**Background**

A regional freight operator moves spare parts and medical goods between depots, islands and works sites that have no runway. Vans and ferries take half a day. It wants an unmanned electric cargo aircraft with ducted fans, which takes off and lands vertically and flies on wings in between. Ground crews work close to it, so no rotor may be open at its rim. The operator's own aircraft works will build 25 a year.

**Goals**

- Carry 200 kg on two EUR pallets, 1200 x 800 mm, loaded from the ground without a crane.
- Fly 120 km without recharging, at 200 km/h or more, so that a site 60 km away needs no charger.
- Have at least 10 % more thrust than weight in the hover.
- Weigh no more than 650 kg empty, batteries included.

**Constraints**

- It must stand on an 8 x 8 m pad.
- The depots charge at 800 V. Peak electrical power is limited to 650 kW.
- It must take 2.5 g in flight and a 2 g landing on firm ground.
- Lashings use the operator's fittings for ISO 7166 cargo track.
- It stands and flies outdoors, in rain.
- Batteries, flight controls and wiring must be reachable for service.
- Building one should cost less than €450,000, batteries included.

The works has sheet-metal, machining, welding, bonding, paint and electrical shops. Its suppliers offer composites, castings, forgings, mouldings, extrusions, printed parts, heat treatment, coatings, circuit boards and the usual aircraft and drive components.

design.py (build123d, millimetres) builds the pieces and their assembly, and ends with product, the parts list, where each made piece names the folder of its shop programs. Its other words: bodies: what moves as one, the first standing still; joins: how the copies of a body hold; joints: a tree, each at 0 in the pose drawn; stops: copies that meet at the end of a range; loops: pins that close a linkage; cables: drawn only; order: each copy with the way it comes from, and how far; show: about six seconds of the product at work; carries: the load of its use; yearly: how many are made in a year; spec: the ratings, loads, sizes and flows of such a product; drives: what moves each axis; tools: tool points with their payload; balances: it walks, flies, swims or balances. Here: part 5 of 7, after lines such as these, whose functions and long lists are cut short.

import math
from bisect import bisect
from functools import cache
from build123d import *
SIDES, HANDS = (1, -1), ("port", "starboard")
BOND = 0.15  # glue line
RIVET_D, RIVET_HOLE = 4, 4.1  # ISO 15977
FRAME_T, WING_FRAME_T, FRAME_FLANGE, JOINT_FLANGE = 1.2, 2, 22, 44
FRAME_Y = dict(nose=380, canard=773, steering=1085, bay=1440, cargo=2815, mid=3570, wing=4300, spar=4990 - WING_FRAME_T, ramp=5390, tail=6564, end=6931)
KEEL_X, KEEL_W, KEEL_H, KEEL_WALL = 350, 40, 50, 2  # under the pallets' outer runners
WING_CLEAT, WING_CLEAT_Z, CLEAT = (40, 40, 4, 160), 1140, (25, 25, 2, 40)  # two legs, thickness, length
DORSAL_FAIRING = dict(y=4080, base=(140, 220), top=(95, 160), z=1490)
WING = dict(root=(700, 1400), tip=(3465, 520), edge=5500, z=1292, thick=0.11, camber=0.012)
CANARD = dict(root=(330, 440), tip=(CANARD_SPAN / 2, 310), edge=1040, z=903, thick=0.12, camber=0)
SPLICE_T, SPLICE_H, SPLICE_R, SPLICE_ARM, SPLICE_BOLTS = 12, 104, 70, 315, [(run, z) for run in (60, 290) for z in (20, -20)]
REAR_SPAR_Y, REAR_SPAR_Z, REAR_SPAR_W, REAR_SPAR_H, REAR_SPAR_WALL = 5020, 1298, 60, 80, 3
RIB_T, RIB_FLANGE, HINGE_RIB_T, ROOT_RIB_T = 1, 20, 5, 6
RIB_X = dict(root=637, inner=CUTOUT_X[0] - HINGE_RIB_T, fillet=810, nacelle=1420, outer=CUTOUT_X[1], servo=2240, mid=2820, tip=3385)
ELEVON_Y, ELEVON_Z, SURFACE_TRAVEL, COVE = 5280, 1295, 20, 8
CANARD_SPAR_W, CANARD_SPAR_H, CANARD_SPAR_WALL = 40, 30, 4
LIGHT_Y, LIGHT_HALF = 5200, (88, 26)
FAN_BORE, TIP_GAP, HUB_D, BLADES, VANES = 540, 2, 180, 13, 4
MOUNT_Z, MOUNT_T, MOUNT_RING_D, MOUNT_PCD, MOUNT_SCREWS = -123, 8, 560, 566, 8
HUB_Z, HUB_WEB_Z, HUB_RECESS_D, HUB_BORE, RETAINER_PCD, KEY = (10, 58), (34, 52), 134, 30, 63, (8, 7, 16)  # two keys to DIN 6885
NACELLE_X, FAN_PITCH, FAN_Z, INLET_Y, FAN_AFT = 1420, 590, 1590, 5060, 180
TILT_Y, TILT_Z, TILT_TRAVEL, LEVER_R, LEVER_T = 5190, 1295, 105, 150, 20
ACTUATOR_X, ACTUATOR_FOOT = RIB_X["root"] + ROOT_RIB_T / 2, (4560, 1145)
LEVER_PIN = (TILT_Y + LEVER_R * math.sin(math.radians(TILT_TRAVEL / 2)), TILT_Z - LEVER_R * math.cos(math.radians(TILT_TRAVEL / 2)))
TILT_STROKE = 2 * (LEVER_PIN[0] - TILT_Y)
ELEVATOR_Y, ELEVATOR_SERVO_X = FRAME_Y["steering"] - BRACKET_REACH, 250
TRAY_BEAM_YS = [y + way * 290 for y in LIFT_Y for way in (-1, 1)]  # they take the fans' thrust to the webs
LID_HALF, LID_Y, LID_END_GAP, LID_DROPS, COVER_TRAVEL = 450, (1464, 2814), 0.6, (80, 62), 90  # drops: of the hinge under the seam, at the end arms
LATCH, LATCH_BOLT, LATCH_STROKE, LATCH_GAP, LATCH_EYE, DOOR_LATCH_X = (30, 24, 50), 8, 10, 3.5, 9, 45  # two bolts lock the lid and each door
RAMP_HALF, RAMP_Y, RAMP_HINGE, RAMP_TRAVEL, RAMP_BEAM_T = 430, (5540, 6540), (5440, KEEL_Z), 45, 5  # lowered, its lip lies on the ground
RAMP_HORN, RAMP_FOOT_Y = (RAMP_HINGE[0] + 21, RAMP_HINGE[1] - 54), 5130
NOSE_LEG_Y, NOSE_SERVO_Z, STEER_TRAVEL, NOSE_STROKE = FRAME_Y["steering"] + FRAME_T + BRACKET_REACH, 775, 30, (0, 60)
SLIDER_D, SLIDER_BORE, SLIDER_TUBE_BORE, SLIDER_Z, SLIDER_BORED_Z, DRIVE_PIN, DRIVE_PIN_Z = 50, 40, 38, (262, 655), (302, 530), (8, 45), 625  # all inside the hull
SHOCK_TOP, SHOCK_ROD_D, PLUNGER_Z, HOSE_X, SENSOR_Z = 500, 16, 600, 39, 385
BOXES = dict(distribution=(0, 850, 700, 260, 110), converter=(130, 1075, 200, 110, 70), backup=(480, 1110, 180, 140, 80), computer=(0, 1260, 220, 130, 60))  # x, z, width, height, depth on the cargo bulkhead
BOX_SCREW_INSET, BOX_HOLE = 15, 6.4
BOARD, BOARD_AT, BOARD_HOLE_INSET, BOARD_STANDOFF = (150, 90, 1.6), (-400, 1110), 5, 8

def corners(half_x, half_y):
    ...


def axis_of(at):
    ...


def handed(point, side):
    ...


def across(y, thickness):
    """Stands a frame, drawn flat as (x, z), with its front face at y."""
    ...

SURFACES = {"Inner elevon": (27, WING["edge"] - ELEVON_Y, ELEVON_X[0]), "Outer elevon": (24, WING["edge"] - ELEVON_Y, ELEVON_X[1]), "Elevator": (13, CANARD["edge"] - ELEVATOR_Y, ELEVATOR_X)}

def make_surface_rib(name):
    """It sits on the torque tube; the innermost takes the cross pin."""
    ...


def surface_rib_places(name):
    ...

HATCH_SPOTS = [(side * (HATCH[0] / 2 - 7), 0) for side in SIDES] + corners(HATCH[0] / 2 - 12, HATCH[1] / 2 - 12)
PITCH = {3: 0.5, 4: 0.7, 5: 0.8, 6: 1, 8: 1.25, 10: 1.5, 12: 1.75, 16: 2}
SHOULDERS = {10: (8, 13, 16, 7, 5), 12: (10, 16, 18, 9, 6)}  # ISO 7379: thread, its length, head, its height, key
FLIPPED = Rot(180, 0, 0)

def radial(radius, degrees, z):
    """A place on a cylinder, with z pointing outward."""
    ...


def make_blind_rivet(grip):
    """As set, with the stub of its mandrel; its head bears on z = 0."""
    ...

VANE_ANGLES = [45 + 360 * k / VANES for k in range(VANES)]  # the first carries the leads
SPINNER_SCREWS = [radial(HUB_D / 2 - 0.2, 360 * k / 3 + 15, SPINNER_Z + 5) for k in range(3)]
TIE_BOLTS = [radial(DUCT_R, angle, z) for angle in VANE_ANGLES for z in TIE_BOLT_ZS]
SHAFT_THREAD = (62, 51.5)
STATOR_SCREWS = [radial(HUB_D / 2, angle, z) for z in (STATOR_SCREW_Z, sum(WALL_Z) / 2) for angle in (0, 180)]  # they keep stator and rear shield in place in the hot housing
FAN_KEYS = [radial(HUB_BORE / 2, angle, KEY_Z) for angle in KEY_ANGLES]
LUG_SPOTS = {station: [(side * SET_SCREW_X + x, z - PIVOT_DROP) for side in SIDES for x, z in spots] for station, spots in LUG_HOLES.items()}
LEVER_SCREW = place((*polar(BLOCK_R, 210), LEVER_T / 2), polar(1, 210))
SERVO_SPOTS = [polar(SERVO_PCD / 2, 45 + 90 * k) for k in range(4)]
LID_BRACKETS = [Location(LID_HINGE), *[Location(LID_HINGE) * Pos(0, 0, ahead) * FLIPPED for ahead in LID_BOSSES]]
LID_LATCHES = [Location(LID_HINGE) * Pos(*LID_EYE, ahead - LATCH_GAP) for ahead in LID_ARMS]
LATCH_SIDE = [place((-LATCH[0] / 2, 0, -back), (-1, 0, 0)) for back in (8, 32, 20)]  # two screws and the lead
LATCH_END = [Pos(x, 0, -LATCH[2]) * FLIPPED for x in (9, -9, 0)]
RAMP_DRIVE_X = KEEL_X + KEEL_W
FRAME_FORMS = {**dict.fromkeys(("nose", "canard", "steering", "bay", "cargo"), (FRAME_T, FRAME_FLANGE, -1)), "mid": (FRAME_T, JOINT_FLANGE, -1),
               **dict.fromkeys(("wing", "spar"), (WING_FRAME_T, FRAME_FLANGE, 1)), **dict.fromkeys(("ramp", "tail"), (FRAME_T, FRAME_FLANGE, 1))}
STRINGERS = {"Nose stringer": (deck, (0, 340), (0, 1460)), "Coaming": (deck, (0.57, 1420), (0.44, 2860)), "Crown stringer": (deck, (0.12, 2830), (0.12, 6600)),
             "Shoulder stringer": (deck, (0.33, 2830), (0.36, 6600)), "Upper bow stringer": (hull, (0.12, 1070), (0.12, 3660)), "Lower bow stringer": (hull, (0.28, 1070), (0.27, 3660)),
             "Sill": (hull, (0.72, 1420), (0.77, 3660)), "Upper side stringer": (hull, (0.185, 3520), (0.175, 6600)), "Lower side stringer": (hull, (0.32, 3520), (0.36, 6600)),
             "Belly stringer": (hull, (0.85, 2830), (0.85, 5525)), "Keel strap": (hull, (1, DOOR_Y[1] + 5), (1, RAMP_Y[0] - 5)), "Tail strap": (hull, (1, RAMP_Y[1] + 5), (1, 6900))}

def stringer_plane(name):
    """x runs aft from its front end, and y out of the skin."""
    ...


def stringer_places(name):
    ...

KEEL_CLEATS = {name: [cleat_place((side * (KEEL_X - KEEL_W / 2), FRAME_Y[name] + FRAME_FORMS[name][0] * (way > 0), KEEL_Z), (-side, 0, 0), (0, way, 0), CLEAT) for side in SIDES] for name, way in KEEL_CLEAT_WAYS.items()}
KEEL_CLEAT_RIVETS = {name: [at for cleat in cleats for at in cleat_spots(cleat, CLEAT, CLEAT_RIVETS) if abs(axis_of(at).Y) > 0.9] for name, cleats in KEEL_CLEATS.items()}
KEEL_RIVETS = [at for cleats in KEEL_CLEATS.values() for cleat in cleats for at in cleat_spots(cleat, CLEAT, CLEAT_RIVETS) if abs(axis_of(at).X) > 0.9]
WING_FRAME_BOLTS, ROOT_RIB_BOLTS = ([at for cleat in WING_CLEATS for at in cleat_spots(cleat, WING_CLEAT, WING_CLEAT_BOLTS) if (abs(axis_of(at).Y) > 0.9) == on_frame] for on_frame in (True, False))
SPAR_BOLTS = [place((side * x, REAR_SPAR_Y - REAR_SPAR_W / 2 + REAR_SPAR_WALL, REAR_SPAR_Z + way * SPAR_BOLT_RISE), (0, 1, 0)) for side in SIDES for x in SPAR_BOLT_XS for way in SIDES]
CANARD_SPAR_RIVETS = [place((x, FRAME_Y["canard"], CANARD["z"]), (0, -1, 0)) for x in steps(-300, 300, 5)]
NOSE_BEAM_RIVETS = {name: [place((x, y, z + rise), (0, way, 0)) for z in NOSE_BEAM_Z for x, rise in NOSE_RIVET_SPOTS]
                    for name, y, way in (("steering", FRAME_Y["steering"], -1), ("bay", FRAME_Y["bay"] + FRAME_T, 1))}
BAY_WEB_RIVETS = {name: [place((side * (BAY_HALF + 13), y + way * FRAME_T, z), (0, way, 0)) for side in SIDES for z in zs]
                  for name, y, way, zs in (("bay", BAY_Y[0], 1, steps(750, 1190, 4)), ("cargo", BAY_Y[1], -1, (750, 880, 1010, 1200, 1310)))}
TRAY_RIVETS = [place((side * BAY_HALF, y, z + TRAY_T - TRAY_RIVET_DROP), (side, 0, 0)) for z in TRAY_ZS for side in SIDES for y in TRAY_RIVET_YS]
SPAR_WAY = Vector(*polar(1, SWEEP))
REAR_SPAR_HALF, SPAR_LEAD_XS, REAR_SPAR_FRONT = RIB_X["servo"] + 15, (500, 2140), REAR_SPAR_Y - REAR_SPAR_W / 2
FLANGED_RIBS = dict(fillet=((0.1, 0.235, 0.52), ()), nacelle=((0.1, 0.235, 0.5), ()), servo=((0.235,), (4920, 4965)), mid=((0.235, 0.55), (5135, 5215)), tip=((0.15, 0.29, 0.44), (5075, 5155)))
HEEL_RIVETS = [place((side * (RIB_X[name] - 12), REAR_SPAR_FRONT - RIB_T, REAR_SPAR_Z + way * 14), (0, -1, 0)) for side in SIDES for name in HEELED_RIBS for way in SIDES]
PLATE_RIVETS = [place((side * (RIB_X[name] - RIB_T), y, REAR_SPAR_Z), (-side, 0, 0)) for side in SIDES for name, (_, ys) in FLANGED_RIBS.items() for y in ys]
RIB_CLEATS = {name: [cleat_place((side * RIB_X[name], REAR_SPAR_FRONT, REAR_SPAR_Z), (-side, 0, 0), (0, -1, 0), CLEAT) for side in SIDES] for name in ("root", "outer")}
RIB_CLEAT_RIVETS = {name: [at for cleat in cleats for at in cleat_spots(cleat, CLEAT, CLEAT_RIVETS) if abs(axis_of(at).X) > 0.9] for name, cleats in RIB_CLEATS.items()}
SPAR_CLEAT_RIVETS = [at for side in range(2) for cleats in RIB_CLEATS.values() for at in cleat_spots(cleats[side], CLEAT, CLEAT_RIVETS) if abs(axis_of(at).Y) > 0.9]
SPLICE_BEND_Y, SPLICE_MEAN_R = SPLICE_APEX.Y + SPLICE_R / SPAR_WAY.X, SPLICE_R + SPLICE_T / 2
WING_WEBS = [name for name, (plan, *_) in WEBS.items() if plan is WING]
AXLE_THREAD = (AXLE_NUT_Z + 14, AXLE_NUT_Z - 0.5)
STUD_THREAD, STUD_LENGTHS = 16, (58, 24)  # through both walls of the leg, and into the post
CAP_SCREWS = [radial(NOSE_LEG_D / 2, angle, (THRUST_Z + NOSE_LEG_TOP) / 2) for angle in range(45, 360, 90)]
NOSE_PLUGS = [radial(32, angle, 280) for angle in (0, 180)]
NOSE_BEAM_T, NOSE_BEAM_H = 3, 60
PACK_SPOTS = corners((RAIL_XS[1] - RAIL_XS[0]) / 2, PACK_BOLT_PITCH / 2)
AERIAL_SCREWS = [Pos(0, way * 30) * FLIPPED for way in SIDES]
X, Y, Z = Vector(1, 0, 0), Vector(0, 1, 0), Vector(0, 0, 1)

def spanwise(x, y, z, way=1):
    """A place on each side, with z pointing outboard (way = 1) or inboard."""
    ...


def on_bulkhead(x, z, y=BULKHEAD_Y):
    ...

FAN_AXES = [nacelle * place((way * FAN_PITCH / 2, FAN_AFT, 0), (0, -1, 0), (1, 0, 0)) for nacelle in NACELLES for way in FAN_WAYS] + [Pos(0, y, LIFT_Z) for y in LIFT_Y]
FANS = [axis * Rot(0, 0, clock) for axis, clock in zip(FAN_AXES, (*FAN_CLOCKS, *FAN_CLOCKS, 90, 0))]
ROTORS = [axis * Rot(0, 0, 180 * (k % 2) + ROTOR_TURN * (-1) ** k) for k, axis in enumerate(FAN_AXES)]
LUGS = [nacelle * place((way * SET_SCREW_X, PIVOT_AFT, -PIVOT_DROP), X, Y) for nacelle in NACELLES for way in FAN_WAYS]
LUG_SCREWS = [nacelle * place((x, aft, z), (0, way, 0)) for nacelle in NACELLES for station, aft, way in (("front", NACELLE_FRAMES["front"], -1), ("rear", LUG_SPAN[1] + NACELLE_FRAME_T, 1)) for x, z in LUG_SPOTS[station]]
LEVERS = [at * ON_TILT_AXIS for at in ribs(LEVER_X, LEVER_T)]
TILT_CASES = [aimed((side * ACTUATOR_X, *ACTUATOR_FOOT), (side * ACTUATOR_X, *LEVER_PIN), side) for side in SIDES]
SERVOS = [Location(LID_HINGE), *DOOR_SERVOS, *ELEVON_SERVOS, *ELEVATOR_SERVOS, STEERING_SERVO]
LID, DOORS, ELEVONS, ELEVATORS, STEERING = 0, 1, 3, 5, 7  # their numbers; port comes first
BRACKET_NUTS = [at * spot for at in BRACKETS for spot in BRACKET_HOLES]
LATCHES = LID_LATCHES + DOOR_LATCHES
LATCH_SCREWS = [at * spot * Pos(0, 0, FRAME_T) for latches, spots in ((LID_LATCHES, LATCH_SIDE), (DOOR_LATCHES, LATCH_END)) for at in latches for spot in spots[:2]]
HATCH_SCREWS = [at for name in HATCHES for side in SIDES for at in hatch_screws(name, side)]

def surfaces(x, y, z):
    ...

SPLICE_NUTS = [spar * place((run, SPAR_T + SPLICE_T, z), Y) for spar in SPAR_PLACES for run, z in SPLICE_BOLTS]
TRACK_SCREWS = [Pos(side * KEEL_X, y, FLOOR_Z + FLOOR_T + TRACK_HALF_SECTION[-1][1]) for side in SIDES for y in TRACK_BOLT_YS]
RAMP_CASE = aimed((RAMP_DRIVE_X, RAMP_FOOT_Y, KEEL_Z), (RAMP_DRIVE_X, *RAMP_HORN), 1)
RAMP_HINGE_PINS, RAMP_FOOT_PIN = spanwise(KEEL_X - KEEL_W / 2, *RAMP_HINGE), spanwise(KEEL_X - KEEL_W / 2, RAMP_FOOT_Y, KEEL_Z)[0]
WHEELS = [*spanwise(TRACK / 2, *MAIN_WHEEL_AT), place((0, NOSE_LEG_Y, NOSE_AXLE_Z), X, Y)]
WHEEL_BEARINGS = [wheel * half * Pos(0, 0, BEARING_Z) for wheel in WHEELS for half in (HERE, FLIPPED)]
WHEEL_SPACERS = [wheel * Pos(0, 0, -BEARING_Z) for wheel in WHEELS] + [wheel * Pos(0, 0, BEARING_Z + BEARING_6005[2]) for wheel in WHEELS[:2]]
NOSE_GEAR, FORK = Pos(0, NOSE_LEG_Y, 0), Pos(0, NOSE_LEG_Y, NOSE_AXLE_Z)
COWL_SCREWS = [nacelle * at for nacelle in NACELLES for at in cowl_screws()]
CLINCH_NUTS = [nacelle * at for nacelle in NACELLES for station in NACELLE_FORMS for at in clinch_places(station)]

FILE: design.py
CLEATS = [at for cleats in (*KEEL_CLEATS.values(), *RIB_CLEATS.values()) for at in cleats]
WING_BOLTS = [(at, WING_CLEAT[2] + WING_FRAME_T) for at in WING_FRAME_BOLTS] + [(at, WING_CLEAT[2] + ROOT_RIB_T) for at in ROOT_RIB_BOLTS]  # place and grip
WING_NUTS = [at * Pos(0, 0, -grip) * FLIPPED for at, grip in WING_BOLTS]
SPAR_NUTS = [at * Pos(0, 0, -REAR_SPAR_WALL - WING_FRAME_T) * FLIPPED for at in SPAR_BOLTS]
# Blind rivets: the stack that each grips, and their places
RIVETS = {"Bay rivet": (2 * FRAME_T, BAY_WEB_RIVETS["cargo"] + BAY_WEB_RIVETS["bay"] + TRAY_RIVETS),
          "Frame rivet": (FRAME_T + CLEAT[2], KEEL_CLEAT_RIVETS["cargo"] + KEEL_CLEAT_RIVETS["mid"] + KEEL_CLEAT_RIVETS["ramp"]),
          "Canard rivet": (FRAME_T + CANARD_SPAR_WALL, CANARD_SPAR_RIVETS),
          "Cleat rivet": (CLEAT[2] + KEEL_WALL, KEEL_CLEAT_RIVETS["wing"] + KEEL_CLEAT_RIVETS["spar"] + KEEL_RIVETS),
          "Beam rivet": (FRAME_T + NOSE_BEAM_T, NOSE_BEAM_RIVETS["bay"] + NOSE_BEAM_RIVETS["steering"]),
          "Heel rivet": (RIB_T + REAR_SPAR_WALL, HEEL_RIVETS), "Spar rivet": (CLEAT[2] + REAR_SPAR_WALL, SPAR_CLEAT_RIVETS), "Plate rivet": (RIB_T + HINGE_RIB_T, PLATE_RIVETS),
          "Outer rib rivet": (CLEAT[2] + HINGE_RIB_T, RIB_CLEAT_RIVETS["outer"]), "Root rib rivet": (CLEAT[2] + ROOT_RIB_T, RIB_CLEAT_RIVETS["root"])}


def rivets(name):
    grip, places = RIVETS[name]
    return [at * make_blind_rivet(grip) for at in places]


def frame_place(name):
    return across(FRAME_Y[name], FRAME_FORMS[name][0])


def surface_ribs(name, places):
    return [at * spot * make_surface_rib(name) for at in places for spot in surface_rib_places(name)]


SURFACE_PLACES = {name: surfaces(first, *((ELEVATOR_Y, CANARD["z"]) if name == "Elevator" else (ELEVON_Y, ELEVON_Z))) for name, (_, _, (first, _)) in SURFACES.items()}
SUPPLY_BOARD = on_bulkhead(*BOARD_AT, FRAME_Y["cargo"] + BOARD_STANDOFF)
RECEIVER_Y = DORSAL_FAIRING["y"] - 30
TIP_LIGHTS = spanwise(WING["tip"][0] + BOND, LIGHT_Y, ELEVON_Z + 2)

# ---------------------------------------------------------------- Materials and bought units

SHEET_ALLOY, BAR_ALLOY, HARD_ALLOY, STEEL, NYLON = "aluminium 5052-H32", "aluminium 6061-T6", "aluminium 7075-T6", "alloy steel 42CrMo4", "PA12"
FORMING_ALLOY, EXTRUSION_ALLOY = "aluminium 6061-T4", "aluminium 6063-T6"
FRAMES = dict(nose="Nose frame", canard="Canard frame", steering="Steering frame", bay="Bay frame", cargo="Cargo bulkhead", mid="Mid frame", wing="Wing frame", spar="Spar frame", ramp="Ramp frame", tail="Tail frame", end="End frame")
RIB_NAMES = {name: f"{name.capitalize()} rib" for name in FLANGED_RIBS}
LID_ARM_NAMES = ("Rear lid arm", "Third lid arm", "Second lid arm", "Front lid arm")
GREY, BLACK, BLADE_BLACK, DARK, PRIMER, ANODISED = "#9c9ca6 paint", "#17171a paint", "#222226 plastic", "#38383e paint", "aluminium", "aluminium"
SERVO = "sealed brushless servo 28 V, 30 N m, 60 N m peak, 300:1, brake, output encoder, CAN"
TILT_ACTUATOR = "ball screw actuator 28 V, 10 kN, stroke 240, dual-winding motor, 5:1, lead 5, power-off brake, CAN"
RAMP_ACTUATOR = "self-locking linear actuator 28 V, 8 kN, stroke 50, end switches, CAN"
MOTOR = "frameless air-cooled brushless motor 162 x 160, bore 40, 800 V: 105 N m up to 7400 rpm and 81 kW up to 9500 rpm continuous, 160 N m and 125 kW for 30 s, with thermistors"
SHOCK = "gas-oil shock cartridge 36/16, stroke 70, 2.4 kN at rest, 7 kN closed, rod stud M10"
FAN_BEARING, RESOLVER = "sealed hybrid ball bearing 6007, 35 x 62 x 14", "frameless resolver 70 x 28 x 14"
PIVOT_BUSH = "flanged composite bush 40 x 44 x 26, flange 53"
STRUT = "elastomer spring strut 14/26, stroke 40, 5 kN at rest, 12 kN closed, ball sockets and studs"
BRAKE = "spring-applied toothed parking brake 28 V, 20 W, 100 N m, 92 x 32"
SOLENOID_BOLT, PARALLEL_KEY = "solenoid bolt 28 V, 14 W, 8 x 10, sprung shut, 1 kN, with end switch", "parallel key DIN6885 A 8 x 7 x 16, steel C45"


def made(material, finish, *names, **more):
    return {name: {"folder": name.lower().replace(" ", "_").replace("-", "_"), "material": material, "finish": finish, **more} for name in names}


def unit(name, material, finish, grams, threads=None):
    return {"bought": name, "material": material, "finish": finish, "grams": grams, **({"threads": threads} if threads else {})}


def xyz(point):
    return [round(v, 4) for v in Vector(point)]


def male(d, pitch, first, last):
    return {"male": True, "d": d, "pitch": pitch, "from": [0, 0, first], "to": [0, 0, last]}


def tapped(d, places, depth, pitch=None):
    return [{"male": False, "d": d, "pitch": pitch or PITCH[d], "from": xyz(at.position), "to": xyz((at * Pos(0, 0, -depth)).position)} for at in places]


def box_threads(name):
    _, _, width, height, _ = BOXES[name]
    return tapped(5, [Pos(spot) * FLIPPED for spot in corners(width / 2 - BOX_SCREW_INSET, height / 2 - BOX_SCREW_INSET)], 12)


def hardened_dowel(d, length):
    return unit(f"hardened dowel pin {d} m6 x {length}, steel, ISO 8734", "bearing steel 100Cr6", "steel", round(0.00617 * d * d * length, 1))


def shoulder_screw(d, length, grams):
    thread, reach = SHOULDERS[d][:2]
    return unit(f"shoulder screw {d} x {length}, M{thread}, ISO 7379, 12.9", "alloy steel 12.9", "blackened steel", grams, [male(thread, PITCH[thread], 0, -reach)])


def blind_rivet(grip):
    length, grams = next(size[1:] for size in ((3, 6, 0.6), (5, 8, 0.7), (6.5, 10, 0.8), (8.5, 12, 0.9)) if grip <= size[0])
    return {**unit(f"ISO 15977 blind rivet {RIVET_D} x {length} AlA/St, set in a stack of {grip:g}", "aluminium AlMg3.5", "aluminium", grams), "set": True}


def both_hands(*names):
    return [f"{name} {hand}" for name in names for hand in HANDS]


PIECES = {
    **made(SHEET_ALLOY, GREY, "Fore deck", "Aft deck", "Lid", "Ramp skin", "Upper cowl", "Lower cowl", "Upper nozzle", "Lower nozzle", "Nozzle plate", "Exhaust tube", "Fan duct", *SURFACES,
           *both_hands("Fore hull", "Aft hull", "Belly door", "Wing top", "Wing bottom", "Canard top", "Canard bottom")),
    **made(NYLON, GREY, "Nose tip", "Tail cap", "Aerial fairing", "Dorsal fairing", *both_hands("Wing tip", "Canard tip", "Root fillet", "Inner flap", "Outer flap", "Nose hatch", "Wing hatch")),
    **made(NYLON, "white plastic", "End frame", *both_hands("Nose hatch land", "Wing hatch land")),
    **made("resin", "clear", "Light cover"),
    **made("PC-ABS", GREY, "Inlet lip", "Bell mouth"),
    **made(FORMING_ALLOY, PRIMER, *[FRAMES[name] for name in FRAME_FORMS], "Stem strap", "Front nacelle frame", "Canard mid rib", *both_hands(*RIB_NAMES.values())),
    **made(EXTRUSION_ALLOY, PRIMER, *STRINGERS, "Wing stringer"),
    **made(BAR_ALLOY, PRIMER, "Rear shield", "Battery rail", "Cleat", "Wing cleat", "Tray beam", *LID_ARM_NAMES, "Front door arm", "Rear door arm", "Inner stringer", "Outer stringer", "Ramp beam", "Ramp stop", "Ramp lip",
           "Rear spar", "Canard spar", "Servo plate", "Hinge plate", "Tip plate", "Canard root rib", "Canard tip rib", *[f"{name} rib" for name in SURFACES],
           "Mount ring", "Rear nacelle frame", *both_hands("Keel", "Inner rib", "Outer rib")),
    **made(HARD_ALLOY, PRIMER, "Front gear frame", "Rear gear frame", "Root rib", "Front spar", "Spar splice", "Centre rib"),  # front spar and splice are bent soft, then hardened
    **made(BAR_ALLOY, ANODISED, "Floor", "Lid tube", "Door tube", "Ramp deck", "Wheel spacer"),
    **made(SHEET_ALLOY, PRIMER, "Fan tray", "Servo bracket", "Nose beam", "Canard nose web", "Canard cove web", *both_hands("Bay web", *WING_WEBS)),
    **made(STEEL, "zinc steel", "Elevon tube"),
    **made(HARD_ALLOY, ANODISED, "Elevator tube", "Pivot lug", "Bearing block", "Leg fitting", "Tilt lever", "Steering shaft", "Leg cap"),
    **made(HARD_ALLOY, "#17171a anodised", "Sliding tube"),
    **made("acetal (POM)", "white plastic", "Idle boss"),
    **made(BAR_ALLOY, DARK, "Motor housing", "End shield", "Rim half", "Fork spacer"),
    **made(HARD_ALLOY, DARK, "Fan hub", "Blade retainer", "Trailing arm", "Fork"),
    **made("PPS-GF40", BLADE_BLACK, "Left-hand blade", "Right-hand blade"),
    **made("ASA", BLADE_BLACK, "Spinner", "Tail cone"),
    **made(EXTRUSION_ALLOY, DARK, "Vane"),
    **made(STEEL, "blackened steel", "Inner pivot", "Outer pivot", "Knuckle pin", "Strut post", "Nose axle"),
    **made(STEEL, BLACK, "Leg tube", "Knuckle"),
    **made(HARD_ALLOY, BLACK, "Leg sleeve", "Nose leg", "Fork crown"),
    **made("FR4", "green plastic", "Supply board"),
    **made(STEEL, "steel", "Fan shaft", threads=[male(HUB_BORE, 1.5, *SHAFT_THREAD)]),
    **made(STEEL, "blackened steel", "Main axle", threads=[male(20, 1.5, *AXLE_THREAD)]),
    **{name: blind_rivet(grip) for name, (grip, _) in RIVETS.items()},
    "Wing bolt": {"bought": "ISO4762 M6x20"},
    "Wing lock nut": {"bought": "ISO7040 M6"},
    "Spar bolt": {"bought": "ISO4762 M6x14"},
    "Spar nut": {"bought": "ISO7040 M6"},
    "Cowl screw": {"bought": "ISO7380 M4x8"},
    "Cowl nut": {"bought": "CLINCH M4"},
    "Hatch screw": {"bought": "ISO10642 M3x8"},
    "Hatch insert": {"bought": "INSERT M3x6"},
    "Cargo track": unit("cargo track ISO 7166, 2464 long", "aluminium 7075-T6", ANODISED, 1450),
    "Track screw": {"bought": "ISO4762 M6x16"},
    "Track nut": {"bought": "ISO7040 M6"},
    "Latch": unit(SOLENOID_BOLT, "aluminium, steel and copper", BLACK, 140, tapped(4, LATCH_SIDE[:2] + LATCH_END[:2], 8)),
    "Latch bolt": unit(SOLENOID_BOLT, "stainless steel 304", "stainless steel", 12),
    "Latch screw": {"bought": "ISO4762 M4x8"},
    "Servo": unit(SERVO, "aluminium and steel", BLACK, 720, tapped(5, [Pos(spot) for spot in SERVO_SPOTS], 12)),
    "Servo output": unit(SERVO, "stainless steel 304", "stainless steel", 110),
    "Servo screw": {"bought": "ISO4762 M5x12"},
    "Servo pin": hardened_dowel(5, 26),
    "Elevon pin": hardened_dowel(5, 40),
    "Elevator pin": hardened_dowel(5, 24),
    "Bracket screw": {"bought": "ISO4762 M6x14"},
    "Bracket nut": {"bought": "ISO7040 M6"},
    "Boss screw": {"bought": "ISO4762 M5x16"},
    "Hinge bush": unit("flanged composite bush 16 x 18 x 6, flange 24", "mild steel strip with sintered bronze and PTFE lining", "tin-plated steel", 4),
    "Ramp actuator": unit(RAMP_ACTUATOR, "aluminium and steel", BLACK, 850),
    "Ramp actuator rod": unit(RAMP_ACTUATOR, "stainless steel 304", "chrome", 250),
    "Ramp hinge pin": shoulder_screw(10, 50, 45),
    "Ramp hinge nut": {"bought": "ISO7040 M8"},
    "Ramp foot pin": shoulder_screw(12, 60, 78),
    "Ramp foot nut": {"bought": "ISO7040 M10"},
    "Ramp rod pin": shoulder_screw(10, 20, 27),
    "Ramp rod nut": {"bought": "ISO7040 M8"},
    "Splice screw": {"bought": "ISO4762 M10x30"},
    "Splice nut": {"bought": "ISO7040 M10"},
    "Shield screw": {"bought": "ISO4762 M4x12"},
    "Fan key": unit(PARALLEL_KEY, "steel C45", "steel", 6),
    "Shaft nut": unit("self-locking slotted nut KM6, M30x1.5", "steel C45", "blackened steel", 43, tapped(HUB_BORE, [Pos(0, 0, 7)], 7, 1.5)),
    "Fan bearing inner": unit(FAN_BEARING, "bearing steel 100Cr6", "steel", 55),
    "Fan bearing outer": unit(FAN_BEARING, "bearing steel 100Cr6", "steel", 95),
    "Motor stator": unit(MOTOR, "electrical steel and copper", "copper", 8900),
    "Stator screw": {"bought": "ISO4026 M6x12"},
    "Motor rotor": unit(MOTOR, "steel and magnets", "blackened steel", 4850),
    "Resolver rotor": unit(RESOLVER, "electrical steel", "steel", 80),
    "Resolver stator": unit(RESOLVER, "electrical steel and copper", "copper", 130),
    "Inverter": unit("air-cooled SiC inverter 800 V, 180 A, CAN, resolver input", "aluminium and electronics", DARK, 2300),
    "Retainer screw": {"bought": "ISO4762 M5x20"},
    "Spinner screw": {"bought": "ISO10642 M4x12", "finish": "blackened steel"},
    "Cone screw": {"bought": "ISO4762 M4x16"},
    "Tie rod": {"bought": "ROD M6x200"},
    "Tie nut": {"bought": "ISO7040 M6"},
    "Power grommet": unit("snap-in rubber grommet, hole 12, cable 10", "rubber EPDM", "black rubber", 0.3),
    "Signal grommet": unit("snap-in rubber grommet, hole 6.6, cable 4", "rubber EPDM", "black rubber", 0.2),
    "Mount screw": {"bought": "ISO4762 M6x10"},
    "Lug screw": {"bought": "ISO4762 M8x16"},
    "Lug set screw": {"bought": "ISO4026 M8x10"},
    "Block screw": {"bought": "ISO10642 M6x25"},
    "Tilt bush": unit(PIVOT_BUSH, "mild steel strip with sintered bronze and PTFE lining", "tin-plated steel", 61.74),
    "Lever set screw": {"bought": "ISO4026 M8x12"},
    "Tilt actuator": unit(TILT_ACTUATOR, "aluminium and steel", BLACK, 3900),
    "Tilt actuator rod": unit(TILT_ACTUATOR, "stainless steel 304", "chrome", 1100),
    "Tilt foot pin": shoulder_screw(12, 30, 52),
    "Tilt rod pin": shoulder_screw(12, 40, 61),
    "Tilt pin nut": {"bought": "ISO7040 M10"},
    "Encoder ring": unit("magnetic code ring 40 x 52 x 10", "steel and ferrite", BLACK, 60),
    "Encoder head": unit("dual absolute encoder read head on its foot, 28 V, CAN", "aluminium and electronics", BLACK, 80),
    "Fitting screw": {"bought": "ISO4762 M10x100"},
    "Fitting nut": {"bought": "ISO7040 M10"},
    "Sleeve plug": {"bought": "ISO4762 M6x5"},
    "Knuckle bush": unit(PIVOT_BUSH, "mild steel strip with sintered bronze and PTFE lining", "tin-plated steel", 61.74),
    "Arm pin": hardened_dowel(6, 50),
    "Brake key": unit(PARALLEL_KEY, "steel C45", "steel", 6),
    "Upper ball stud": unit(STRUT, "alloy steel 42CrMo4", "blackened steel", 165, [male(STUD_THREAD, PITCH[STUD_THREAD], 0, -STUD_LENGTHS[0])]),
    "Lower ball stud": unit(STRUT, "alloy steel 42CrMo4", "blackened steel", 110, [male(STUD_THREAD, PITCH[STUD_THREAD], 0, -STUD_LENGTHS[1])]),
    "Strut cylinder": unit(STRUT, "steel", DARK, 330),
    "Strut rod": unit(STRUT, "steel", "chrome", 220),
    "Wheel screw": {"bought": "ISO4762 M6x50"},
    "Wheel nut": {"bought": "ISO7040 M6"},
    "Main tyre": unit("foam-filled ribbed tyre 220 x 100, rim 110", "rubber", "black rubber", 1500),
    "Nose tyre": unit("foam-filled ribbed tyre 200 x 88, rim 110", "rubber", "black rubber", 1100),
    "Wheel bearing inner": {"bought": "BEARING 6005"},
    "Wheel bearing outer": {"bought": "BEARING 6005"},
    "Axle nut": unit("self-locking slotted nut M20x1.5, 32 x 10", "steel C45", "zinc steel", 32, tapped(20, [Pos(0, 0, 10)], 10, 1.5)),
    "Brake disc": unit(BRAKE, "steel", "steel", 300),
    "Brake magnet": unit(BRAKE, "steel and copper", BLACK, 700),
    "Flange screw": {"bought": "ISO4762 M8x20"},
    "Collar screw": {"bought": "ISO4762 M6x14"},
    "Cap screw": {"bought": "ISO4762 M6x14"},
    "Guide bush": unit("composite bush 50 x 55 x 30", "mild steel strip with sintered bronze and PTFE lining", "tin-plated steel", 91),
    "Drive pin": hardened_dowel(*DRIVE_PIN),
    "Shock cylinder": unit(SHOCK, "aluminium and steel", DARK, 520),
    "Shock rod": unit(SHOCK, "steel", "chrome", 230, [male(10, PITCH[10], PLUNGER_Z, PLUNGER_Z + 12)]),
    "Load sensor": unit("bonded dual strain sensor for the weight on the wheel, 28 V, CAN", "aluminium and electronics", BLACK, 25),
    "Steering bush": unit("flanged composite bush 25 x 28 x 16.5, flange 35", "mild steel strip with sintered bronze and PTFE lining", "tin-plated steel", 19.35),
    "Fork pin": {"bought": "ISO2338 6x50"},
    "Axle set screw": {"bought": "ISO4026 M6x12"},
    "Battery pack": unit("lithium battery module 400 V, 9 kWh, 220 A for a minute, with cell monitors, thermistors, fuse and contactor", "lithium cells in an aluminium case", DARK, 36000, tapped(8, [Pos(spot) * FLIPPED for spot in PACK_SPOTS], 18)),
    "Pack screw": {"bought": "ISO4762 M8x16"},
    "Distribution box": unit("power distribution unit 800 V, 900 A: contactors, pre-charge, branch fuses, insulation monitor", "aluminium and electronics", DARK, 9000, box_threads("distribution")),
    "Converter": unit("isolated DC converter 800 V to 28 V, 1.2 kW", "aluminium and electronics", DARK, 1600, box_threads("converter")),
    "Backup battery": unit("lithium backup battery 28 V, 12 Ah, with protection and thermistor", "aluminium and electronics", DARK, 2700, box_threads("backup")),
    "Flight computer": unit("triple flight computer 28 V, 40 W, with three inertial units and two data links", "aluminium and electronics", DARK, 1400, box_threads("computer")),
    "Box screw": {"bought": "ISO4762 M5x12"},
    "Standoff": {"bought": "STANDOFF M3x8"},
    "Board screw": {"bought": "ISO4762 M3x6"},
    "Landing camera": unit("flush landing camera 28 V, 4 W", "aluminium and electronics", GREY, 150),
    "Radar altimeter": unit("flush radar altimeter 28 V, 6 W", "aluminium and electronics", GREY, 150),
    "Arming plug": unit("flush arming and stop switch in the interlock loop, 28 V", "aluminium and electronics", GREY, 150),
    "Charge socket": unit("flush charge socket 800 V, 60 A, with cap", "aluminium and electronics", GREY, 150),
    "Earthing stud": unit("bonded earthing stud 24 x 15", "aluminium", GREY, 8),
    "Aerial": unit("blade aerial, L band, 109 high", "glass composite", GREY, 160, tapped(4, AERIAL_SCREWS, 9)),
    "Aerial screw": {"bought": "ISO4762 M4x10"},
    "Satellite receiver": unit("dual satellite receiver with aerial, 28 V, CAN", "plastic and electronics", "white plastic", 180),
    "Tip lamp": unit("LED position lamp 28 V, 6 W", "aluminium and LEDs", "white plastic", 40),
}

# ---------------------------------------------------------------- Bodies, joints, joins and the order of assembly

FAN_NAMES = ("port inner fan", "port outer fan", "starboard outer fan", "starboard inner fan", "front lift fan", "rear lift fan")
SERVO_NAMES = ("lid", "port door", "starboard door", "port elevon", "starboard elevon", "port elevator", "starboard elevator", "steering")
WHEEL_NAMES = ("port wheel", "starboard wheel", "nose wheel")
LATCH_NAMES = [name.lower().replace("arm", "latch") for name in LID_ARM_NAMES] + [f"{hand} door {end} latch" for hand in HANDS for end in ("front", "rear")]
COVER_LATCHES = (range(4), range(4, 6), range(6, 8))  # of the lid and of each door
bodies, joints, loops, drives, joins, order = {"airframe": []}, [], [], [], [], []
# The frame is riveted and the wing is bolted to it. The skins are bonded to its flanges, stringers and webs, and to each other at laps and straps, so the outside stays smooth.
# Lid, doors and ramp close on open gaps: their rubber seals are left out


def nth(name, k=0, each=1):
    """The copies of a piece in unit number k, which has so many of them."""
    return [f"{name}-{k * each + i + 1}" for i in range(each)]


def ones(k, *names):
    return [f"{name}-{k + 1}" for name in names]


def join(how, some, others):
    joins.extend([a, b, how] for a in some for b in others)


def put(copies, way=None, travel=60):
    return {"put": copies, **({"from": xyz(Vector(way).normalized()), "travel": travel} if way else {})}


def drive_in(name, places, numbers, travel=40):
    """Screws or nuts, each along its own axis; those that go in the same way share a step."""
    ways = {}
    for k in numbers:
        ways.setdefault(tuple(xyz(axis_of(places[k]))), []).append(f"{name}-{k + 1}")
    return [put(copies, way, travel) for way, copies in ways.items()]


def block(k, each):
    return range(k * each, (k + 1) * each)


def group(name, steps, way, travel):
    """Built aside, then put in as one."""
    return [{"group": name, "steps": steps}, put([f"@{name}"], way, travel)]


def joint(name, kind, on, copies, at, axis, span=None, **more):
    bodies.setdefault(name, []).extend(copies)
    joints.append({"name": name, "type": kind, "on": on, "moves": name, "at": xyz(at), "axis": xyz(axis), **({"range": span} if span else {}), **more})


def servo_joint(k, copies, axis, span, speed, **more):
    joint(SERVO_NAMES[k], "hinge", "airframe", ones(k, "Servo output", "Servo pin") + copies, SERVOS[k].position, axis, span, **more)
    drives.append({"joint": SERVO_NAMES[k], "by": ones(k, "Servo", "Servo output"), "rated": 30, "peak": 60, "speed": speed, "brake": True})
    join("press", ones(k, "Servo pin"), ones(k, "Servo output"))


def cover_joint(k, copies, axis):
    """The lid or a door, which opens once its bolts are drawn."""
    for n in COVER_LATCHES[k]:
        joint(LATCH_NAMES[n], "slide", "airframe", ones(n, "Latch bolt"), LATCHES[n].position, -axis_of(LATCHES[n]), [0, LATCH_STROKE])
        drives.append({"joint": LATCH_NAMES[n], "by": ones(n, "Latch", "Latch bolt"), "rated": 15, "peak": 30, "speed": 100, "brake": False})
    servo_joint(k, copies, axis, [0, COVER_TRAVEL], 30, after={LATCH_NAMES[n]: LATCH_STROKE for n in COVER_LATCHES[k]})


def set_rivets(*rows):
    """The steps that set the rivets at these places."""
    wanted = {id(at) for row in rows for at in row}
    return [step for name, (_, places) in RIVETS.items() for step in drive_in(name, places, [k for k, at in enumerate(places) if id(at) in wanted], 15)]


def on_side(places, side):
    return [at for at in places if side * at.position.X > 0]


def fit_cleats(cleats):
    """Each goes into its corner."""
    return [put([f"Cleat-{k + 1}"], Plane(at).x_dir + Plane(at).y_dir, 40) for k, at in enumerate(CLEATS) if any(at is cleat for cleat in cleats)]


def stringers_on(surface):
    return [name for name, (skin, *_) in STRINGERS.items() if skin is surface]


def stringer_copies(name):
    return nth(name, 0, len(stringer_places(name)))


def lay_stringers(names):
    """Into the frames' notches."""
    return [put([copy], handed(stringer_plane(name).y_dir, side), 40) for name in names for copy, side in zip(stringer_copies(name), SIDES)]


def mount_latch(n):
    way = axis_of(LATCHES[n])
    return [put(ones(n, "Latch", "Latch bolt"), way if n >= len(LID_LATCHES) else -way, 15), put(nth("Latch screw", n, 2), axis_of(LATCH_SCREWS[2 * n]), 20)]


def hatch_frame(n, name):
    """Gives the steps that make up the land of hatch n."""
    inserts = nth("Hatch insert", n, len(HATCH_SPOTS))
    join("press", inserts, [f"{name}-1"])
    return group(name.lower(), [put([f"{name}-1"]), *drive_in("Hatch insert", HATCH_SCREWS, block(n, len(HATCH_SPOTS)), 15)], Z, 30)


def close_hatch(n, name):
    return [put([f"{name}-1"], -Z, 30), *drive_in("Hatch screw", HATCH_SCREWS, block(n, len(HATCH_SPOTS)), 15)]


def mount_servo(k):
    way = axis_of(SERVOS[k])
    return [put(ones(k, "Servo", "Servo output"), -way), put(nth("Servo screw", k, 4), way)]


def servo_pin(k):
    return put(ones(k, "Servo pin"), Plane(SERVOS[k]).y_dir * (1 if Plane(SERVOS[k]).y_dir.Z >= 0 else -1), 40)


def bolt_bracket(k):
    way = axis_of(BRACKET_NUTS[2 * k])
    return [put(nth("Bracket screw", k, 2), -way, 25), put(nth("Bracket nut", k, 2), way, 25)]


def fan_host(k):
    return f"{HANDS[k // 2]} tilt" if k < 4 else "airframe"


def fan_unit(k):
    """Lists fan k's body, joint, drive and joins, and gives the steps that build it."""
    name, host, ahead = FAN_NAMES[k], fan_host(k), axis_of(FANS[k])
    blades, inner, outer = nth(("Left-hand blade", "Right-hand blade")[k % 2], k // 2, BLADES), nth("Fan bearing inner", k, 3), nth("Fan bearing outer", k, 3)
    turning = nth("Fan key", k, 2) + ones(k, "Fan shaft", "Shaft nut", "Motor rotor", "Resolver rotor", "Fan hub", "Blade retainer", "Spinner") + blades + inner + nth("Retainer screw", k, 4) + nth("Spinner screw", k, 3)
    still = ones(k, "Motor housing", "End shield", "Rear shield", "Motor stator", "Resolver stator", "Inverter", "Tail cone", "Fan duct", "Mount ring") + outer
    still += nth("Stator screw", k, 4) + nth("Shield screw", k, 6) + nth("Cone screw", k, 4) + nth("Vane", k, VANES) + nth("Tie rod", k, 2 * VANES) + nth("Tie nut", k, 2 * VANES) + nth("Mount screw", k, MOUNT_SCREWS)
    grommets = nth("Power grommet", k, 2) + ones(k, "Signal grommet")
    bodies.setdefault(host, []).extend(still + grommets)
    joint(name, "hinge", host, turning, FANS[k].position, ahead * (-1) ** k)
    drives.append({"joint": name, "by": ones(k, "Motor stator", "Motor rotor"), "rated": 105, "peak": 160, "speed": 7400 * 6, "brake": False})
    join("press", ones(k, "Fan shaft"), inner + ones(k, "Motor rotor", "Resolver rotor"))
    join("press", ones(k, "Motor housing"), ones(k, "Motor stator", "Rear shield"))
    join("glue", ones(k, "Inverter"), ones(k, "Resolver stator"))
    join("press", ones(k, "End shield"), outer[:2])
    join("press", ones(k, "Rear shield"), outer[2:])
    join("glue", ones(k, "Mount ring"), ones(k, "Fan duct"))
    join("snap", grommets, ones(k, "Fan duct"))
    ties = [at * spot for at in FANS for spot in TIE_BOLTS]
    shaft = [put(ones(k, "Fan shaft")), put(ones(k, "Motor rotor"), ahead, 260), *[put([inner[i], outer[i]], ahead * way, 80) for i, way in enumerate((1, 1, -1))]]
    return [put(ones(k, "Motor housing")), put(ones(k, "Rear shield"), -ahead, 110), put(ones(k, "Motor stator"), ahead, 210),
            *drive_in("Stator screw", [at * spot for at in FANS for spot in STATOR_SCREWS], block(k, 4), 20),
            *group(f"{name} shaft", shaft, ahead, 250), put(ones(k, "End shield"), ahead, 80), put(nth("Shield screw", k, 6), ahead),
            *drive_in("Fan key", [at * spot for at in ROTORS for spot in FAN_KEYS], block(k, 2), 20), put(ones(k, "Fan hub"), ahead), put(ones(k, "Shaft nut"), ahead, 30),
            put(blades, ahead, 70), put(ones(k, "Blade retainer"), ahead, 30), put(nth("Retainer screw", k, 4), ahead), put(ones(k, "Spinner"), ahead, 30),
            *drive_in("Spinner screw", [at * spot for at in ROTORS for spot in SPINNER_SCREWS], block(k, 3), 20),
            put(ones(k, "Resolver rotor", "Resolver stator"), -ahead, 90), put(ones(k, "Inverter"), -ahead, 90), put(ones(k, "Tail cone"), -ahead, 30), put(nth("Cone screw", k, 4), -ahead, 180),
            put(nth("Vane", k, VANES), -ahead, 130), put(ones(k, "Fan duct"), -ahead, 430), put(ones(k, "Mount ring"), ahead, 250),
            *drive_in("Tie rod", ties, block(k, 2 * VANES), 210), *drive_in("Tie nut", ties, block(k, 2 * VANES), 20),
            *[put([grommet], axis_of(FANS[k] * radial(0, VANE_ANGLES[0], 0)), 15) for grommet in grommets]]


def hold_frame():
    keels, rails = ones(0, *both_hands("Keel")), nth("Battery rail", 0, 4)
    join("glue", keels, ones(0, "Front gear frame", "Rear gear frame", "Floor"))
    join("glue", rails, ones(0, "Mid frame", "Wing frame", "Spar frame", "Ramp frame"))
    join("press", nth("Standoff", 0, 4), ["Cargo bulkhead-1"])
    boxes = ones(0, "Distribution box", "Backup battery", "Flight computer") + nth("Converter", 0, 2)
    wall = [put(["Cargo bulkhead-1"]), put(nth("Standoff", 0, 4), -Y, 15), put(["Supply board-1"], Y), put(nth("Board screw", 0, 4), Y), put(boxes, Y), put(nth("Box screw", 0, 20), -Y),
            *mount_servo(DOORS), *mount_servo(DOORS + 1), *mount_latch(5), *mount_latch(7)]
    sides = [k for k in range(10) if k % 5]
    return [put(keels), put(["Wing frame-1"], -Y, 1500), put(["Mid frame-1"], -Y, 850), *group("cargo wall", wall, -Y, 200), put(["Front gear frame-1"], Y, 950), put(nth("Leg fitting", 0, 2), Y, 100),
            put(["Rear gear frame-1"], Y, 870), put([f"Fitting screw-{k + 1}" for k in sides], -Y, 110), put([f"Fitting nut-{k + 1}" for k in sides], Y, 25), put(["Spar frame-1"], Y, 520), put(rails, Y, 1950),
            put(["Ramp frame-1"], Y, 120), *fit_cleats([at for cleats in KEEL_CLEATS.values() for at in cleats]), *set_rivets(KEEL_RIVETS, *KEEL_CLEAT_RIVETS.values()),
            put(["Floor-1"], Y, 2550), put(nth("Cargo track", 0, 2), Y, 2550), put(nth("Track screw", 0, len(TRACK_SCREWS)), Z, 30), put(nth("Track nut", 0, len(TRACK_SCREWS)), -Z, 60)]

def lift_bay():
    webs, trays = ones(0, *both_hands("Bay web")), nth("Fan tray", 0, 2)
    beams = nth("Tray beam", 0, len(TRAY_BEAM_YS))
    join("glue", beams, webs + trays[:1])
    steps_ = [put(webs, -Y, 100), *set_rivets(BAY_WEB_RIVETS["cargo"])]
    for k, side in enumerate(SIDES):
        arms, tube = ones(k, "Front door arm", "Rear door arm"), ones(k, "Door tube")
        stringers = ones(k, "Inner stringer", "Outer stringer")
        cover_joint(DOORS + k, arms + tube + stringers + [f"Belly door {HANDS[k]}-1"], (0, -side, 0))
        join("weld", tube, arms)
        join("glue", [f"Belly door {HANDS[k]}-1"], arms + stringers)
        steps_ += [*group(f"{HANDS[k]} door hinge", [put(tube), put(arms[:1], -Y, 80), put(arms[1:], Y, 80)], -Y, 1400), servo_pin(DOORS + k)]
    steps_ += [put(trays[:1], Z, 600), put(beams, X, 750)]
    for k in range(2):
        steps_ += [*group(FAN_NAMES[4 + k], fan_unit(4 + k), -Z, 850), put(nth("Mount screw", 4 + k, MOUNT_SCREWS), Z, 600), put(ones(k, "Exhaust tube"), -Z, 300)]
        join("glue", ones(k, "Bell mouth"), trays[1:])
        join("glue", ones(k, "Exhaust tube"), ones(4 + k, "Fan duct"))
    wall = [put(["Bay frame-1"]), *mount_latch(4), *mount_latch(6), put(nth("Idle boss", 1, 2), -Y, 30), put(nth("Boss screw", 1, 8), Y, 60)]
    steps_ += [put(trays[1:], Z, 400), *set_rivets(TRAY_RIVETS), put(nth("Bell mouth", 0, 2), Z, 400), *group("bay wall", wall, -Y, 60), *set_rivets(BAY_WEB_RIVETS["bay"])]
    arms, tube, ahead = ones(0, *LID_ARM_NAMES), ["Lid tube-1"], axis_of(SERVOS[LID])
    cover_joint(LID, arms + tube + ["Lid-1"], -ahead)
    join("weld", tube, arms)
    join("glue", ["Lid-1"], arms)
    middle, front = ([put(ones(k + 1, "Servo bracket")), put(ones(k, "Idle boss"), ahead), put(nth("Boss screw", k, 4), -ahead)] for k in range(2))
    hinge = [put(tube), put(arms[1:2], -ahead, 420), put(arms[:1], -ahead), *group("middle lid bearing", middle, ahead, 650), put(arms[2:3], ahead, 420), put(arms[3:], ahead), *group("front lid bearing", front, ahead, 40),
             *group("lid servo", [put(["Servo bracket-1"]), *mount_servo(LID)], -ahead, 60), servo_pin(LID)]
    return steps_ + [*group("lid hinge", hinge, Z, 300), *[step for k in range(len(LID_BRACKETS)) for step in bolt_bracket(k)], *[step for n in COVER_LATCHES[LID] for step in mount_latch(n)]]


def wheel(k, host):
    """Lists wheel k, and gives the steps that build it."""
    rims, inner, outer, tyre_, out = nth("Rim half", k, 2), nth("Wheel bearing inner", k, 2), nth("Wheel bearing outer", k, 2), ones(k, "Main tyre") if k < 2 else ["Nose tyre-1"], axis_of(WHEELS[k])
    joint(WHEEL_NAMES[k], "hinge", host, rims + outer + tyre_ + nth("Wheel screw", k, 4) + nth("Wheel nut", k, 4) + ones(k, "Brake disc") * (k < 2), WHEELS[k].position, X)
    bodies[host] += inner + ones(k, "Wheel spacer")
    for rim, ring_ in zip(rims, outer):
        join("press", [rim], [ring_])
    return [put(rims[:1]), put([inner[0], outer[0]], out, 40), put(tyre_, -out, 100), put(rims[1:], -out, 70), put(ones(k, "Wheel spacer"), -out, 70), put([inner[1], outer[1]], -out, 50),
            put(nth("Wheel screw", k, 4), -out, 90), put(nth("Wheel nut", k, 4), out, 40)]


def nose():
    beams, guides, shock, pin = nth("Nose beam", 0, 2), nth("Guide bush", 0, 2), ones(0, "Shock cylinder", "Shock rod"), ["Drive pin-1"]
    join("press", guides, ["Nose leg-1"])
    join("press", ["Steering bush-1"], ["Leg cap-1"])
    join("press", ["Fork pin-1"], ["Fork-1"])
    join("press", pin, ["Steering shaft-1"])
    join("glue", ["Sliding tube-1"], ones(0, "Fork crown", "Load sensor"))
    servo_joint(STEERING, ones(0, "Steering shaft", "Shock rod") + pin, Z, [-STEER_TRAVEL, STEER_TRAVEL], 30)
    joint("nose shock", "slide", "steering", ones(0, "Sliding tube", "Fork crown", "Shock cylinder", "Load sensor", "Fork", "Fork pin", "Nose axle") + nth("Collar screw", 0, 2) + nth("Fork spacer", 0, 2)
          + nth("Axle set screw", 0, 2), FORK.position, Z, list(NOSE_STROKE), holds_by=shock)
    leg = [put(["Nose leg-1"]), put(guides[1:], -Z, 160), put(guides[:1], -Z, 40)]
    strut = [put(["Steering shaft-1"]), put(["Sliding tube-1"], -Z, 80), put(shock, -Z, 370), put(pin, Y), put(["Fork crown-1"], -Z, 70), *drive_in("Collar screw", NOSE_PLUGS, range(2), 20), put(["Load sensor-1"], Y, 20),
             put(["Fork-1"], -Z, 40), put(["Fork pin-1"], Y), *group("nose wheel", wheel(2, "nose shock") + [put(["Fork spacer-1"], X), put(["Fork spacer-2"], -X)], -Z, 220),
             put(["Nose axle-1"], X, 190), put(nth("Axle set screw", 0, 2), -Z, 30)]
    steps_ = [put(beams, -Y, 100), put(["Steering frame-1"], -Y), *set_rivets(*NOSE_BEAM_RIVETS.values()), *group("nose leg", leg, -Z, 280), put(nth("Flange screw", 0, 4), Z, 30),
              *group("leg cap", [put(["Leg cap-1"]), put(["Steering bush-1"], -Z, 30)], Z, 30), *drive_in("Cap screw", CAP_SCREWS, range(4), 20)]
    for bracket, k, way in ((5, STEERING, Y), (3, ELEVATORS, -Y), (4, ELEVATORS + 1, -Y)):
        steps_ += [*group(f"{SERVO_NAMES[k]} servo", [put(ones(bracket, "Servo bracket")), *mount_servo(k)], way, 60), *bolt_bracket(bracket)]
    return steps_ + [*group("nose strut", strut, -Z, 320), servo_pin(STEERING), put(["Canard frame-1"], -Y), put(["Canard spar-1"], Y, 40), *set_rivets(CANARD_SPAR_RIVETS),
                     put(ones(0, "Nose frame", "Tail frame", "End frame"), Z, 100)]


def wing_frame():
    spars = nth("Front spar", 0, 2)
    round_bend = [xyz(Vector(SPAR_WAY.Y, 1 - SPAR_WAY.X) * SPLICE_MEAN_R), xyz(SPAR_WAY * SPLICE_ARM)]
    steps_ = [put(["Rear spar-1"]), *group("wing centre", [put(["Spar splice-1"]), {"put": ["Centre rib-1"], "path": round_bend}], X, REAR_SPAR_HALF + 20)]
    for k, (side, hand) in enumerate(zip(SIDES, HANDS)):
        out, sweep, ribs_ = X * side, handed(SPAR_WAY, side), {name: [f"{piece} {hand}-1"] for name, piece in RIB_NAMES.items()}
        pivot_ribs = [f"{name} rib {hand}-1" for name in ("Inner", "Outer")]
        built = [[put([rib]), put(ones(2 * i + k, "Bearing block"), out * way), put(nth("Block screw", 2 * i + k, 4), -out * way), put(ones(2 * i + k, "Tilt bush"), out * way)] for i, (rib, way) in enumerate(zip(pivot_ribs, (-1, 1)))]
        servo = [put(ribs_["servo"]), put(ones(k, "Servo plate"), out), *plate_rivets("servo", side), *mount_servo(ELEVONS + k)]
        half = [put(spars[k:k + 1]), put(ones(k, "Root rib"), sweep, 2400), *group(f"{hand} inner bearing", built[0], Y, 150), put(ribs_["fillet"], sweep, 2250), put(ribs_["nacelle"], sweep, 1600),
                *group(f"{hand} outer bearing", built[1], sweep, 950), *group(f"{hand} elevon servo", servo, sweep, 850),
                *group(f"{hand} hinge rib", [put(ribs_["mid"]), put(ones(k, "Hinge plate"), out), *plate_rivets("mid", side)], sweep, 140)]
        steps_ += [*group(f"{hand} wing frame", half, out, REAR_SPAR_HALF), *fit_cleats([cleats[k] for cleats in RIB_CLEATS.values()]),
                   *set_rivets(*[on_side(row, side) for row in (HEEL_RIVETS, SPAR_CLEAT_RIVETS, *RIB_CLEAT_RIVETS.values())])]
        ties, closers = [f"{name} spar tie {hand}-1" for name in ("Inner", "Middle", "Outer")], [f"{name} closing web {hand}-1" for name in ("Inner", "Outer")]
        steps_ += [put(ties, -Y, 60), put(closers, Y, 40)]
        join("glue", spars[k:k + 1], ties + ones(k, "Root rib") + pivot_ribs[1:] + [ribs_[name][0] for name in ("fillet", "nacelle", "servo", "mid")])
        join("glue", ["Rear spar-1"], ones(k, "Servo plate", "Encoder head") + pivot_ribs[:1] + closers)
        for i in range(2):
            join("press", ones(2 * i + k, "Tilt bush"), ones(2 * i + k, "Bearing block"))
    join("glue", ["Rear spar-1"], ["Centre rib-1"])
    bolts = range(len(SPLICE_NUTS))
    return steps_ + [*drive_in("Splice screw", [at * FLIPPED for at in SPLICE_NUTS], bolts), *drive_in("Splice nut", SPLICE_NUTS, bolts)]


def plate_rivets(name, side):
    return set_rivets([at for at in PLATE_RIVETS if abs(side * at.position.X - RIB_X[name]) < RIB_FLANGE])


def bolt_wing():
    """The rear spar to its frame, and the root ribs by their cleats to the wing frame."""
    bolts, spar = range(len(WING_BOLTS)), range(len(SPAR_BOLTS))
    return [*drive_in("Spar bolt", SPAR_BOLTS, spar, 80), {"put": nth("Spar nut", 0, len(spar)), "path": [[0, -60, 0], [0, 0, 300]]}, put(nth("Wing cleat", 0, 2), Z, 300),
            *drive_in("Wing bolt", [at for at, _ in WING_BOLTS], bolts, 30), *drive_in("Wing lock nut", WING_NUTS, bolts, 20)]


def nacelle(k):
    hand, out, name = HANDS[k], X * SIDES[k], f"{HANDS[k]} tilt"
    frames, cowls, nozzles = ones(k, "Front nacelle frame", "Rear nacelle frame", "Nozzle plate"), ones(k, "Upper cowl", "Lower cowl"), ones(k, "Upper nozzle", "Lower nozzle")
    flaps = ones(0, f"Inner flap {hand}", f"Outer flap {hand}")
    each = len(CLINCH_NUTS) // 4
    screws, nuts = nth("Cowl screw", k, 2 * each), [nth("Cowl nut", 2 * k + i, each) for i in range(2)]
    lug_screws, ahead = nth("Lug screw", k, len(LUG_SCREWS) // 2), len(LUG_SPOTS["front"])
    front, base = ([put([frame]), *drive_in("Cowl nut", CLINCH_NUTS, block(2 * k + i, each), 10)] for i, frame in enumerate(frames[::2]))
    joint(name, "hinge", "airframe", frames + cowls + nozzles + flaps + ones(k, "Inlet lip", "Inner pivot", "Outer pivot", "Tilt lever", "Lever set screw", "Encoder ring")
          + nth("Pivot lug", k, 2) + nth("Lug set screw", k, 2) + lug_screws + screws + nuts[0] + nuts[1], (SIDES[k] * NACELLE_X, TILT_Y, TILT_Z), -X, [0, TILT_TRAVEL],
          holds_by=ones(k, "Tilt actuator", "Tilt actuator rod"))
    joint(f"{hand} actuator", "hinge", "airframe", ones(k, "Tilt actuator", "Tilt foot pin", "Tilt pin nut"), TILT_CASES[k].position, X, [-5, 0.5])
    joint(f"{hand} ram", "slide", f"{hand} actuator", ones(k, "Tilt actuator rod", "Tilt rod pin") + ones(2 + k, "Tilt pin nut"), TILT_CASES[k].position, -axis_of(TILT_CASES[k]), [0, TILT_STROKE - 1])
    loops.append({"between": [f"{hand} ram", name], "at": xyz((SIDES[k] * ACTUATOR_X, *LEVER_PIN)), "axis": [1, 0, 0]})
    drives.append({"joint": f"{hand} ram", "by": ones(k, "Tilt actuator", "Tilt actuator rod"), "rated": 6000, "peak": 10000, "speed": 27, "brake": True})
    for frame, some in zip(frames[::2], nuts):
        join("press", some, [frame])
    join("glue", nozzles, frames[2:])
    join("glue", ones(k, "Inlet lip"), frames[:1] + nth("Fan duct", k, 2))
    join("glue", flaps, cowls[1:])
    join("glue", ones(k, "Encoder ring"), ones(k, "Inner pivot"))
    shell = [put(frames[1:2]), put(nth("Pivot lug", k, 2), -Y), put(lug_screws[ahead:], Y)]
    for fan in block(k, 2):
        shell += [*group(FAN_NAMES[fan], fan_unit(fan), Y, 300), put(nth("Mount screw", fan, MOUNT_SCREWS), -Y, 25)]
    shell += [*group(f"{hand} inlet frame", front, -Y, 60), put(lug_screws[:ahead], -Y), *group(f"{hand} nozzle frame", base, Y, 220), put(nozzles[:1], Y, 200), put(nozzles[1:], Y, 200),
              put(cowls[:1], Z, 400), put(cowls[1:], -Z, 400), *drive_in("Cowl screw", COWL_SCREWS, block(k, 2 * each), 15), put(ones(k, "Inlet lip"), -Y, 100), put(flaps[:1], -out - Z, 150), put(flaps[1:], out - Z, 150)]
    return [*group(f"{hand} nacelle", shell, Y, 600), put(ones(k, "Inner pivot"), -out, 440), put(ones(k, "Outer pivot"), out, 480), put(nth("Lug set screw", k, 2), -Z), put(ones(k, "Encoder ring"), -out, 130),
            put(ones(k, "Encoder head"), Z, 100), put(ones(k, "Tilt lever"), -out, 40), put(ones(k, "Lever set screw"), axis_of(LEVERS[k] * LEVER_SCREW), 30), put(ones(k, "Tilt actuator", "Tilt actuator rod"), (0, 0.1, -1), 40),
            put(ones(k, "Tilt foot pin", "Tilt rod pin"), out, 65), put(ones(k, "Tilt pin nut") + ones(2 + k, "Tilt pin nut"), -out, 25)]


def ramp():
    beams, pins, actuator = nth("Ramp beam", 0, 2), nth("Ramp hinge pin", 0, 2), ones(0, "Ramp actuator", "Ramp actuator rod")
    joint("ramp", "hinge", "airframe", beams + ones(0, "Ramp skin", "Ramp deck", "Ramp lip", "Ramp rod pin", "Ramp rod nut"), (0, *RAMP_HINGE), -X, [0, RAMP_TRAVEL], holds_by=actuator)
    joint("ramp actuator", "hinge", "airframe", ["Ramp actuator-1"], RAMP_CASE.position, X, [-2, 0.5])
    joint("ramp ram", "slide", "ramp actuator", ["Ramp actuator rod-1"], RAMP_CASE.position, -axis_of(RAMP_CASE), [0, 44.2])
    loops.append({"between": ["ramp ram", "ramp"], "at": xyz((RAMP_DRIVE_X, *RAMP_HORN)), "axis": [1, 0, 0]})
    drives.append({"joint": "ramp ram", "by": actuator, "rated": 5000, "peak": 8000, "speed": 4, "brake": True})
    join("glue", beams, ones(0, "Ramp skin", "Ramp deck", "Ramp lip"))
    join("glue", ["Keel port-1"], pins[:1] + ["Ramp foot pin-1"])  # retaining compound
    join("glue", ["Keel starboard-1"], pins[1:])
    join("glue", nth("Ramp stop", 0, 2), ["Tail frame-1"])
    return [put(nth("Ramp stop", 0, 2), -Y), *group("ramp", [put(["Ramp skin-1"]), put(beams, Z, 100), put(["Ramp lip-1"], Z, 100), put(["Ramp deck-1"], Z)], -Z, 250), *drive_in("Ramp hinge pin", RAMP_HINGE_PINS, range(2), 70),
            *drive_in("Ramp hinge nut", [at * FLIPPED for at in RAMP_HINGE_PINS], range(2), 20), {"put": actuator, "path": [[0, -110, 0], [0, 0, -300]]},
            put(["Ramp foot pin-1"], X, 80), put(["Ramp rod pin-1"], X, 40), put(ones(0, "Ramp foot nut", "Ramp rod nut"), -X, 20)]
